Hand-over note after the visit to the buyer for a chain of gift and fashion shops

They want a bold chain link bracelet with a clasp that is part of the look. It goes to people with larger wrists who wear it loose every day. They will take 2,000 a year.

What they ask for:

- Fastened and pulled taut, it measures 215 to 270 mm round. One length for now.
- The links are all alike and at least 10 mm across, so that they read from across a counter.
- It weighs 15 to 25 g. Lighter feels like a toy, heavier gets left in the drawer.
- The clasp fits within 20 mm in its longest direction and 5 mm in thickness, so that it goes under a cuff.
- The wearer fastens it with the free hand alone. Opening takes no more than 5 N. The clasp shuts by itself and never comes off the chain.
- A snag of 35 N on the fastened bracelet must not part it.
- People will push the opening control hard against its end. Allow 20 N from a thumb.
- It meets sweat, soap and hand washing daily. No rust, and water must be able to get out again.
- It looks like polished silver all over. Nickel release must pass EN 1811, and nothing may scratch the skin or catch on knitwear.

Our works cost must stay under 20 euros a piece, without the box. They showed me a rival at a price that allows no more.

We are a small jewellery and metalware maker. We have casting, presses, wire and tube bending, small lathes and mills, engraving, stone setting, soldering, enamelling and polishing. Outside we can call on platers, refiners, chain makers, spring winders, laser cutters and moulders.

**Design reasoning**

**What the 20 euros buys**

The load cases come first. A 35 N snag runs round the whole closed loop, so every link and joint carries it, and so does the clasp. The clasp's control also sees 20 N from a thumb against its stop. The rest is length, weight, looks and cost.

Cost settles the metal. A bracelet this size holds about 2.1 cm³ of metal. In sterling silver that is 22 g, and at a euro or more a gram the metal alone takes the whole budget. I choose brass C260, which bends and solders well and contains no nickel, under 3 µm of copper and 20 µm of silver. The thick silver is there because links rub.

**Big links that stay light**

Solid round wire is the obvious chain. With 2.5 mm wire and links 11.3 mm across, each link weighs 1.16 g and advances the chain only 6.3 mm. The same span needs 32 links, or 37 g, which is far over the limit. Wire of 1.8 mm would come to about 18 g, but then the links are thin hoops, and the buyer wants a bold chain.

So I use a belcher chain of broad thin bands: 11.3 mm outside, 4.5 mm wide, 0.5 mm wall, domed to a 4 mm outer radius. A link has about 75 mm³ of metal, or 0.64 g. The dome gives a soft outside and more than doubles the bending inertia of a flat band. Taut neighbours bear on each other at both rims, which gives a pitch of about 8.2 mm.

Twenty-five links span 24 × 8.2 = 197 mm between the end centres. The two end fittings add 36 mm and the clasp 10 mm, so the loop is about 242 mm, the middle of the range.

**A clasp for a loose bracelet**

A toggle has no spring and is cheap, but its bar is held only by tension, and this bracelet hangs slack. A lobster claw would hold. At 20 mm long, though, it needs a cast hook and a cast lever, a pivot, and polishing inside the hook. A bolt ring can come from stock tube and wire, and its round shape suits the chain. The pull is radial while the bolt moves round the circle, so a snag does not open it.

The ring is one tube, 2.8 mm by 0.35 mm wall, bent to 15 mm outside. The gap between its mouths is 31 degrees, or 3.3 mm on the centre line. A 1.9 mm bolt slides in the 2.1 mm bore. The 0.2 mm of play is less than the spring's 0.25 mm wire, so a coil cannot wedge beside the bolt. The bolt turns 45 degrees. Shut, its tip stands 1.5 mm inside the far mouth; open, it is level with its own mouth.

A 2.3 mm ball on a 1.2 mm stem works the bolt through a slot in the outer wall, and the slot's ends are the stops. The thumb acts 1.6 mm above the stop: 20 × 1.6 = 32 N·mm, or 189 MPa in the stem. That suits hard brass, which I take to yield at 275 MPa or more, but not annealed brass. The clasp must therefore never see hard solder.

With 35 N on the bolt and bearing points taken as 4.5 mm apart, wider than the gate, the moment is 39 N·mm and the stress 58 MPa. If the loop slides on to the far arm, the tube carries 35 × 6.1 = 214 N·mm. That is 145 MPa by simple bending, and I estimate 185 MPa with the curve allowed for.

The spring is bought: stainless 304, 0.25 mm wire, 1.9 mm outside, 40 coils, 24 mm free. The bore leaves it 18.3 mm shut and 13.5 mm open. At 0.20 N/mm that is 1.1 N and 2.1 N. It pushes against a short hollow plug, so the bore can be rinsed and drains.

**Joining chain to clasp**

A ring small enough to be trapped on the clasp cannot go round a 4.5 mm wide link. So each end link gets a wire eye on its crown, and a figure eight joins the eye to the clasp. The eight's holes are 3.4 mm: they slide on the 2.8 mm tube but cannot pass a 4.2 mm collar. Two collars trap one eight for good. A third stands at the bolt's mouth.

The eights are 1.5 × 0.8 mm flat wire. Taking annealed brass at about 130 MPa, a loop goes oval at roughly 49 N. At the links' 0.5 mm wall it would do so near 19 N. The eye is 1 mm wire for the same reason; I put it at about 56 N.

**How the pieces are made**

With 50,000 links a year, the chain belongs on a chain machine: flat wire is curled, domed while the ring is single, hooked in, closed and hard soldered. That asks for one wall and round edges. Eights and eyes are bent wire, and the eyes' feet are ground flat. At 2,000 clasps, dies or moulds do not pay. The tube is filled before it is coiled and slotted, which keeps the bore round. The collars and knob are turned, the plug is sawn, and the bolt is curled, drilled and pointed.

**Order of assembly**

1. Link and solder the chain, add the eyes, and close an eight through each.
2. The tube is still an open turn of a coil, with its mouths side by side. Slide on the two collars that flank the slot, and put in the plug.
3. Slide the captive eight over the far mouth and the last collar after it. Solder collars and plug with tin-silver at 260 °C, which leaves the tube hard.
4. Tumble and plate chain and ring together; plate bolt and knob loose.
5. Feed in spring and bolt, set the ring flat, and press the knob into the bolt through the slot.

**Check against the note**

- Length 215 to 270 mm: met, about 242 mm. One link fewer would give about 234 mm.
- Links at least 10 mm: met, 11.3 mm, and all 25 are alike.
- Mass 15 to 25 g: met, about 18 g of brass and 2 g of plate.
- Clasp within 20 × 5 mm: met, 17.8 mm over the knob when shut, 18.4 mm with it drawn back, and 4.2 mm thick over the collars.
- Opening at 5 N or less: to be tested. The spring gives 2.1 N, and I estimate 2.8 N with friction.
- Shuts by itself: to be tested. With a weak spring and dry friction only about 0.5 N may reach the bolt.
- Free hand alone: to be tested on wearers. The gate narrows to 2.2 mm at its inner edge, so the 1.5 mm loop has to go in edgewise.
- Clasp stays on the chain: met, a 3.4 mm hole against 4.2 mm collars.
- 35 N without parting: to be tested. Of the soft pieces the eights are weakest, at about 49 N, but I have no figure for the ring's slotted arm, which shares the pull. The soft end links, eights and eyes take a slight set from about 22 N. That stays open: the buyer must be asked whether a snag may leave a set, and if not, these pieces need a thicker section. The stress in the slotted arm must be worked out, and a pull test must confirm the rest.
- 20 N on the knob: to be tested. The plain stem holds at 189 MPa, but the knurled foot carries the same moment, and its strength and grip are unproven.
- Sweat and washing: to be tested. Brass and stainless do not rust like plain steel, and the slot and hollow plug let water out.
- Silver look: met when new, missed once the plate is worn. It will wear through at the links' rims in time, as solid silver would not. That is the price of the budget. Before release the buyer must therefore be asked how long the look has to last in daily wear, and whether worn bracelets may come back for replating. The pressed knob then keeps bolt and spring in the ring, and the model has no way to take them out, so a trial must first show that the plating bath rinses out from around them.
- Nickel: to be tested to EN 1811. Only the spring contains any, and it sits inside the tube.
- No scratching or snagging: to be tested. Links and eights have round edges and are tumbled, but the knob stands proud. The tube's mouths and slot are still drawn square, and need a rounding before release.
- Under 20 euros: not costed. Plated brass, machine-made chain, stock tube and a plain coil spring serve it, but chain, plating and bench work must be priced before release.
- 2,000 a year: not shown until the bench time for each clasp is worked out. No piece of the clasp needs a die or mould of its own. The links need forming tools on the chain machine, spread over 50,000 a year.

design.py (build123d, millimetres) builds the pieces and their assembly, and ends with product, the parts list, where each made piece names the folder of its shop programs. Its other words: bodies: what moves as one, the first standing still; joins: how the copies of a body hold; joints: a tree, each at 0 in the pose drawn; flexible: thin and springy; stops: copies that meet at the end of a range; springs: their two ends; order: each copy with the way it comes from, and how far; show: about six seconds of the product at work; in_place: wound, tied or threaded where it sits; yearly: how many are made in a year; spec: the ratings, loads, sizes and flows of such a product; tolerances: datums, sizes and fits that matter, by piece.

FILE: design.py
"""Belcher bracelet of 25 domed links, with a bolt ring clasp."""
from math import asin, degrees, radians, sin

from build123d import *


METAL = "brass C260"
PULL, THUMB = 35, 20  # newtons: what the fastened chain bears without breaking, and on the knob against its stop

# Chain link: a domed band of even wall, with round edges. Taut links bear on each other at both rims
LINK_D, LINK_W, LINK_WALL, LINK_DOME = 11.3, 4.5, 0.5, 4

# Figure eight: two loops of flat wire with round edges
LOOP_D, LOOP_W, LOOP_WALL = 5, 1.5, 0.8
LOOP_PITCH = 4.6

# End eye: a teardrop of wire whose flat feet stand on the crown of an end link
EYE_WIRE, EYE_R, EYE_LEG, EYE_TAPER = 1, 1.55, 3.25, 17
EYE_FOOT = 3.4  # from the middle of the eye to its feet
EYE_REACH = LINK_D / 2 + EYE_FOOT

# Bolt ring: one tube, with the gate between its two mouths. Angles run anticlockwise about its centre
RING_D, TUBE_D = 15, 2.8
TUBE_WALL = 0.35
RING_R, BORE = (RING_D - TUBE_D) / 2, TUBE_D - 2 * TUBE_WALL
FAR_MOUTH, BOLT_MOUTH = 20, 51
GATE = (FAR_MOUTH + BOLT_MOUTH) / 2
MOUTH_COLLAR, BACK_COLLAR = 57, 300
SLOT_COLLAR = 180 - MOUTH_COLLAR
SOLDER_GAP = 0.05
COLLAR_D, COLLAR_W, COLLAR_LAND = 4.2, 1.4, 0.2
COLLAR_BORE = TUBE_D + 2 * SOLDER_GAP
BOLT_D = 1.9  # 0.2 of play, which is less than the spring's wire
KNOB_D, KNOB_REACH = 2.3, 9.1
TRAVEL = 45
KNOB_AT = 90 - TRAVEL / 2
BOLT_TIP = BOLT_MOUTH - TRAVEL  # 1.5 mm inside the far mouth when shut, level with its own when open
BOLT_TAIL, BOLT_NOSE = 120, 0.5  # a square tail for the spring, and a tapered nose that finds the mouth
STEM_D, STEM_HOLE, STEM_DEPTH = 1.2, 1.25, 1.2  # knurled, and pressed into the bolt through the slot
KNURL_D = STEM_HOLE + 0.01  # over the teeth, which alone grip; 0.1 tight once knob and bolt are plated
STEM_FOOT = RING_R + BOLT_D / 2 - STEM_DEPTH
SLOT_W, SLOT_FLOOR = 1.4, 5.6
SLOT_L = RING_D * sin(radians(TRAVEL / 2) + asin(STEM_D / RING_D))  # its two ends stop the stem
PLUG_D, PLUG_WALL, PLUG_L = BORE - 2 * SOLDER_GAP, 0.4, COLLAR_W
SPRING_D, SPRING_WIRE, SPRING_FREE, SPRING_COILS = 1.9, 0.25, 24, 40
SPRING_SEAT = BACK_COLLAR - degrees(asin(PLUG_L / 2 / (RING_R - SPRING_D / 2)))

# How it lies: x, y, z, heading and lean of each link, from the captive end to the free end
LINKS = [
    (-1.6, -26.6, 4.5, 176, 25), (-7.4, -25.6, 4.9, 3, 40), (-13.1, -23.3, 5.6, 154, 68),
    (-19.1, -19.8, 5.0, 304, 6), (-23.6, -15.3, 5.6, 323, 75), (-28.7, -10.7, 5.0, 132, 31),
    (-32.0, -5.6, 4.6, 300, 35), (-32.9, 1.7, 5.7, 95, 51), (-32.5, 9.4, 5.1, 266, 34),
    (-30.7, 16.9, 5.9, 73, 63), (-27.9, 24.3, 4.8, 232, 27), (-21.8, 28.8, 5.6, 33, 72),
    (-15.7, 32.6, 4.1, 201, 20), (-9.2, 34.5, 5.6, 14, 75), (-2.4, 36.9, 4.1, 184, 22),
    (4.4, 36.3, 5.6, 349, 73), (11.7, 35.0, 4.7, 163, 29), (18.5, 31.7, 5.9, 326, 62),
    (24.7, 26.7, 4.7, 127, 30), (27.4, 22.1, 4.9, 302, 31), (29.6, 15.8, 5.7, 99, 73),
    (31.5, 9.1, 4.9, 17, 2), (32.3, 2.7, 5.9, 265, 74), (31.7, -5.0, 4.9, 75, 24),
    (29.1, -11.5, 5.7, 239, 50),
]
EYE_TURNS = 157, 346
EIGHTS = [(6.4, -30.5, 4.0, 201, -42, 92), (20.1, -21.4, 3.0, 42, -11, 68)]  # x, y, z, heading, dip, lean
CLASP = Pos(13.3, -27, 2.3) * Rot(Z=4)
CAPTIVE_AT = 203  # where the captive eight lies on the ring


def curl(d, start, end, wall=0):
    """Wire or tube along the ring's centre line, between two angles."""
    with BuildPart() as arc:
        with BuildSketch(Plane.XZ.rotated((0, 0, start))):
            with Locations((RING_R, 0)):
                Circle(d / 2)
                if wall:
                    Circle(d / 2 - wall, mode=Mode.SUBTRACT)
        revolve(axis=Axis.Z, revolution_arc=(end - start) % 360)
    return arc.part


def slot():
    """The room of the knob's slot, in the ring's outer wall only."""
    with BuildPart() as room:
        with BuildSketch(Plane.XZ.offset(-SLOT_FLOOR)):
            SlotOverall(SLOT_L, SLOT_W)
        extrude(amount=-TUBE_D)
    return room.part


def on_ring(angle):
    """A place on the ring's centre line, with Z along it and X outward."""
    return Rot(Z=angle) * Pos(RING_R, 0, 0) * Rot(X=-90)


def radial(angle, r):
    """A place at radius r, with Z outward."""
    return Rot(Z=angle) * Pos(r, 0, 0) * Rot(Y=90)


def make_link():
    # Its butt seam is hard soldered and burnished smooth
    middle = LINK_DOME - LINK_WALL / 2
    half = degrees(asin((LINK_W - LINK_WALL) / 2 / middle))
    with BuildPart() as link:
        with BuildSketch(Plane.XZ):
            with BuildLine(mode=Mode.PRIVATE):
                crown = CenterArc((LINK_D / 2 - LINK_DOME, 0), middle, -half, 2 * half)
            SlotArc(crown, LINK_WALL)
        revolve(axis=Axis.Z)
    return link.part


def make_figure_eight():
    # One wire runs through the waist, and both its ends are hard soldered there
    with BuildPart() as loop:
        with BuildSketch(Plane.XZ):
            with Locations(((LOOP_D - LOOP_WALL) / 2, 0)):
                SlotOverall(LOOP_W, LOOP_WALL, rotation=90)
        revolve(axis=Axis.Z)
    with BuildPart() as eight:
        with GridLocations(LOOP_PITCH, 0, 2, 1):
            add(loop.part)
    return eight.part


def make_eye():
    with BuildPart() as eye:
        with BuildLine() as path:
            bow = CenterArc((0, 0), EYE_R, -90 - EYE_TAPER, 180 + 2 * EYE_TAPER)
            leg = Line(bow @ 0 - (bow % 0) * EYE_LEG, bow @ 0)
            mirror(leg, about=Plane.XZ)
        with BuildSketch(Plane(leg @ 0, z_dir=leg % 0)):
            Circle(EYE_WIRE / 2)
        sweep(path=path.line)
        split(bisect_by=Plane.YZ.offset(-EYE_FOOT))
    return eye.part


def make_barrel():
    with BuildPart() as barrel:
        add(curl(TUBE_D, BOLT_MOUTH, FAR_MOUTH, TUBE_WALL))
        add(slot(), mode=Mode.SUBTRACT)
    return barrel.part


def make_collar():
    bore, land, half = COLLAR_BORE / 2, COLLAR_BORE / 2 + COLLAR_LAND, COLLAR_W / 2
    with BuildPart() as collar:
        with BuildSketch(Plane.XZ):
            with BuildLine():
                Polyline((land, -half), (bore, -half), (bore, half), (land, half))
                ThreePointArc((land, half), (COLLAR_D / 2, 0), (land, -half))
            make_face()
        revolve(axis=Axis.Z)
    return collar.part


def make_plug():
    # The spring's abutment. It is hollow, so that the bore can be rinsed and drains
    with BuildPart() as plug:
        Cylinder(PLUG_D / 2, PLUG_L)
        Hole(PLUG_D / 2 - PLUG_WALL)
    return plug.part


def make_bolt():
    with BuildPart() as bolt:
        add(curl(BOLT_D, BOLT_TIP, BOLT_TAIL))
        chamfer(bolt.faces().filter_by(GeomType.PLANE).sort_by(Axis.X)[-1].edges(), BOLT_NOSE)
        with Locations(radial(KNOB_AT, STEM_FOOT + STEM_DEPTH)):
            Hole(STEM_HOLE / 2, STEM_DEPTH)
        with Locations(radial(KNOB_AT, STEM_FOOT)):  # the drill's point
            Cone(0, STEM_HOLE / 2, 0.3 * STEM_HOLE, align=(Align.CENTER, Align.CENTER, Align.MAX), mode=Mode.SUBTRACT)
    return bolt.part


def make_knob():
    with BuildPart() as knob:
        Sphere(KNOB_D / 2)
        Cylinder(STEM_D / 2, KNOB_REACH - STEM_FOOT, align=(Align.CENTER, Align.CENTER, Align.MAX))
        with Locations((0, 0, STEM_FOOT - KNOB_REACH)):
            Cylinder(KNURL_D / 2, STEM_DEPTH, align=(Align.CENTER, Align.CENTER, Align.MIN))
    return knob.part


def make_spring():
    return curl(SPRING_D, BOLT_TAIL, SPRING_SEAT, SPRING_WIRE)


link_at = [Pos(x, y, z) * Rot(Z=heading) * Rot(X=lean) for x, y, z, heading, lean in LINKS]
eye_at = [place * Rot(Z=turn) * Pos(EYE_REACH, 0, 0) for place, turn in zip((link_at[0], link_at[-1]), EYE_TURNS)]
eight_at = [Pos(x, y, z) * Rot(Z=heading) * Rot(Y=dip) * Rot(X=lean) for x, y, z, heading, dip, lean in EIGHTS]

if __name__ == "__main__":
    link, eye, eight, collar = make_link(), make_eye(), make_figure_eight(), make_collar()
    assembly = Compound(children=[
        CLASP * make_barrel(),  # Barrel-1
        *[CLASP * on_ring(angle) * collar for angle in (MOUTH_COLLAR, SLOT_COLLAR, BACK_COLLAR)],  # Collar
        CLASP * on_ring(BACK_COLLAR) * make_plug(),  # Plug-1
        CLASP * make_bolt(),  # Bolt-1
        CLASP * radial(KNOB_AT, KNOB_REACH) * make_knob(),  # Knob-1
        CLASP * make_spring(),  # Spring-1
        *[place * eight for place in eight_at],  # Figure eight
        *[place * eye for place in eye_at],  # Eye
        *[place * link for place in link_at],  # Link
    ])

N, UP = len(LINKS), [0, 0, 1]


def point(place):
    return list(place.position)


def axis(place):
    return list(place.z_axis.direction)


def hung(name, on, place):
    return {"name": name, "type": "ball", "on": on, "moves": name, "at": point(place), "axis": axis(place),
            "slack": True, "after": {"bolt": TRAVEL}}


def silver(folder, **more):
    return {"folder": folder, "material": METAL, "finish": "silver", **more}


def slid(copy, angle, way=UP):
    """A step that brings a copy to the gate, and slides it round the ring by that angle."""
    return {"put": [copy], "turn": {"at": point(CLASP), "axis": UP, "angle": -angle}, "from": way, "travel": 6}


product = {
    "name": "Belcher bracelet with bolt ring clasp",
    "yearly": 2000,
    "pieces": {
        "Link": silver("link", set=True),
        "Figure eight": silver("figure_eight", set=True),
        "Eye": silver("eye"),
        "Barrel": silver("barrel", set=True),
        "Collar": silver("collar"),
        "Plug": silver("plug"),
        "Bolt": silver("bolt"),
        "Knob": silver("knob"),
        "Spring": {"bought": f"compression spring {SPRING_WIRE} x {SPRING_D} x {SPRING_FREE}, {SPRING_COILS} coils, closed ends",
                   "material": "stainless steel 304", "finish": "stainless steel", "flexible": True},
    },
    "bodies": {
        "clasp": ["Barrel-1", "Collar-1", "Collar-2", "Collar-3", "Plug-1", "Spring-1"],
        "bolt": ["Bolt-1", "Knob-1"],
        "captive eight": ["Figure eight-1"],
        "link 1": ["Link-1", "Eye-1"],
        **{f"link {n}": [f"Link-{n}"] for n in range(2, N)},
        f"link {N}": [f"Link-{N}", "Eye-2"],
        "free eight": ["Figure eight-2"],
    },
    "joins": [
        # Hard silver solder at 750 C, like the seams of links and eights: it anneals the chain, and leaves no stress in it
        ["Eye-1", "Link-1", "solder"], ["Eye-2", f"Link-{N}", "solder"],
        # Tin-silver solder on the empty ring, in an oven at 260 C for an hour: that relieves its stress, and leaves it hard
        *[[copy, "Barrel-1", "solder"] for copy in ("Collar-1", "Collar-2", "Collar-3", "Plug-1")],
        ["Knob-1", "Bolt-1", "press"],
    ],
    "joints": [
        # The bolt slides in the curved bore, which is a turn about the ring's centre.
        {"name": "bolt", "type": "hinge", "on": "clasp", "moves": "bolt", "at": point(CLASP), "axis": UP, "range": [0, TRAVEL]},
        hung("captive eight", "clasp", eight_at[0] * Pos(-LOOP_PITCH / 2, 0, 0)),
        hung("link 1", "captive eight", eye_at[0] * Pos(0, EYE_R, 0)),
        *[hung(f"link {n + 1}", f"link {n}", link_at[n - 1]) for n in range(1, N)],
        hung("free eight", f"link {N}", eye_at[1] * Pos(EYE_R, 0, 0)),
    ],
    "stops": [{"joint": "bolt", "at": end, "between": ["Knob-1", "Barrel-1"]} for end in (0, TRAVEL)],
    # The spring pushes along the bore, not along the straight line between its ends
    "springs": [{"copy": "Spring-1", "from": ["clasp", point(CLASP * on_ring(SPRING_SEAT))], "to": ["bolt", point(CLASP * on_ring(BOLT_TAIL))]}],
    "order": [
        # The barrel is still an open turn of its coil, with its mouths side by side
        {"put": ["Barrel-1"]},
        slid("Collar-2", SLOT_COLLAR - GATE),
        slid("Collar-1", MOUTH_COLLAR - GATE),
        slid("Plug-1", BACK_COLLAR - 360 - GATE),
        {"group": "chain", "steps": [  # each link is domed before it is hooked in
            {"put": ["Link-1"]},
            *[{"put": [f"Link-{n}"], "in_place": "opened"} for n in range(2, N + 1)],
            *[{"put": [f"Eye-{n}"], "from": list(place.x_axis.direction), "travel": 5} for n, place in enumerate(eye_at, 1)],
            {"put": ["Figure eight-1"], "in_place": "opened"}]},
        # The finished eight slides on over the far mouth, and the last collar shuts it in
        slid("@chain", CAPTIVE_AT - 360 - GATE),
        slid("Collar-3", BACK_COLLAR - 360 - GATE),
        # It is closed in its eye and soldered with the chain, and only then laid in the gate
        {"put": ["Figure eight-2"], "in_place": "opened"},
        # All this is now tumbled, plated, rinsed and dried. Spring and bolt go in cold, and the barrel is set flat behind them
        {"put": ["Spring-1"], "in_place": "threaded"},
        slid("Bolt-1", BOLT_TAIL - BOLT_MOUTH + 2, [0, 0, -1]),
        {"put": ["Knob-1"], "from": axis(CLASP * radial(KNOB_AT, 0)), "travel": 3},
    ],
    "show": [
        {"move": {"bolt": TRAVEL}, "seconds": 0.8},
        {"move": {"link 22.turn": -16, "link 23.turn": -4, "link 24.turn": 20}, "seconds": 1.2},
        {"move": {"bolt": 0}, "seconds": 0.3},
        {"move": {"link 15.turn": 12, "link 17.turn": 12, "link 19.turn": 10}, "seconds": 0.9},
        {"move": {"link 15.turn": 0, "link 17.turn": 0, "link 19.turn": 0}, "seconds": 0.9},
        {"move": {"bolt": TRAVEL}, "seconds": 0.6},
        {"move": {"link 22.turn": 0, "link 23.turn": 0, "link 24.turn": 0}, "seconds": 1.2},
        {"move": {"bolt": 0}, "seconds": 0.3},
    ],
    "tolerances": {"Bolt": {"features": [{"at": point(radial(KNOB_AT, RING_R)), "d": STEM_HOLE, "size": "H9"}]}},
    "spec": {"work": [{"drive": "bolt", "by": "finger", "out": "bolt", "travel": TRAVEL}], "loads": [
        {"on": "Figure eight-1", "newtons": PULL, "way": list(eight_at[0].x_axis.direction)},
        *[{"on": copy, "newtons": PULL, "way": axis(CLASP * radial(angle, 0)), "at": point(CLASP * on_ring(angle))}
          for copy, angle in (("Bolt-1", GATE), ("Barrel-1", BOLT_TIP))],  # the free eight hangs on the bolt, or slides on to the tube
        {"on": "Knob-1", "newtons": THUMB, "way": axis(CLASP * on_ring(KNOB_AT))}]},
}
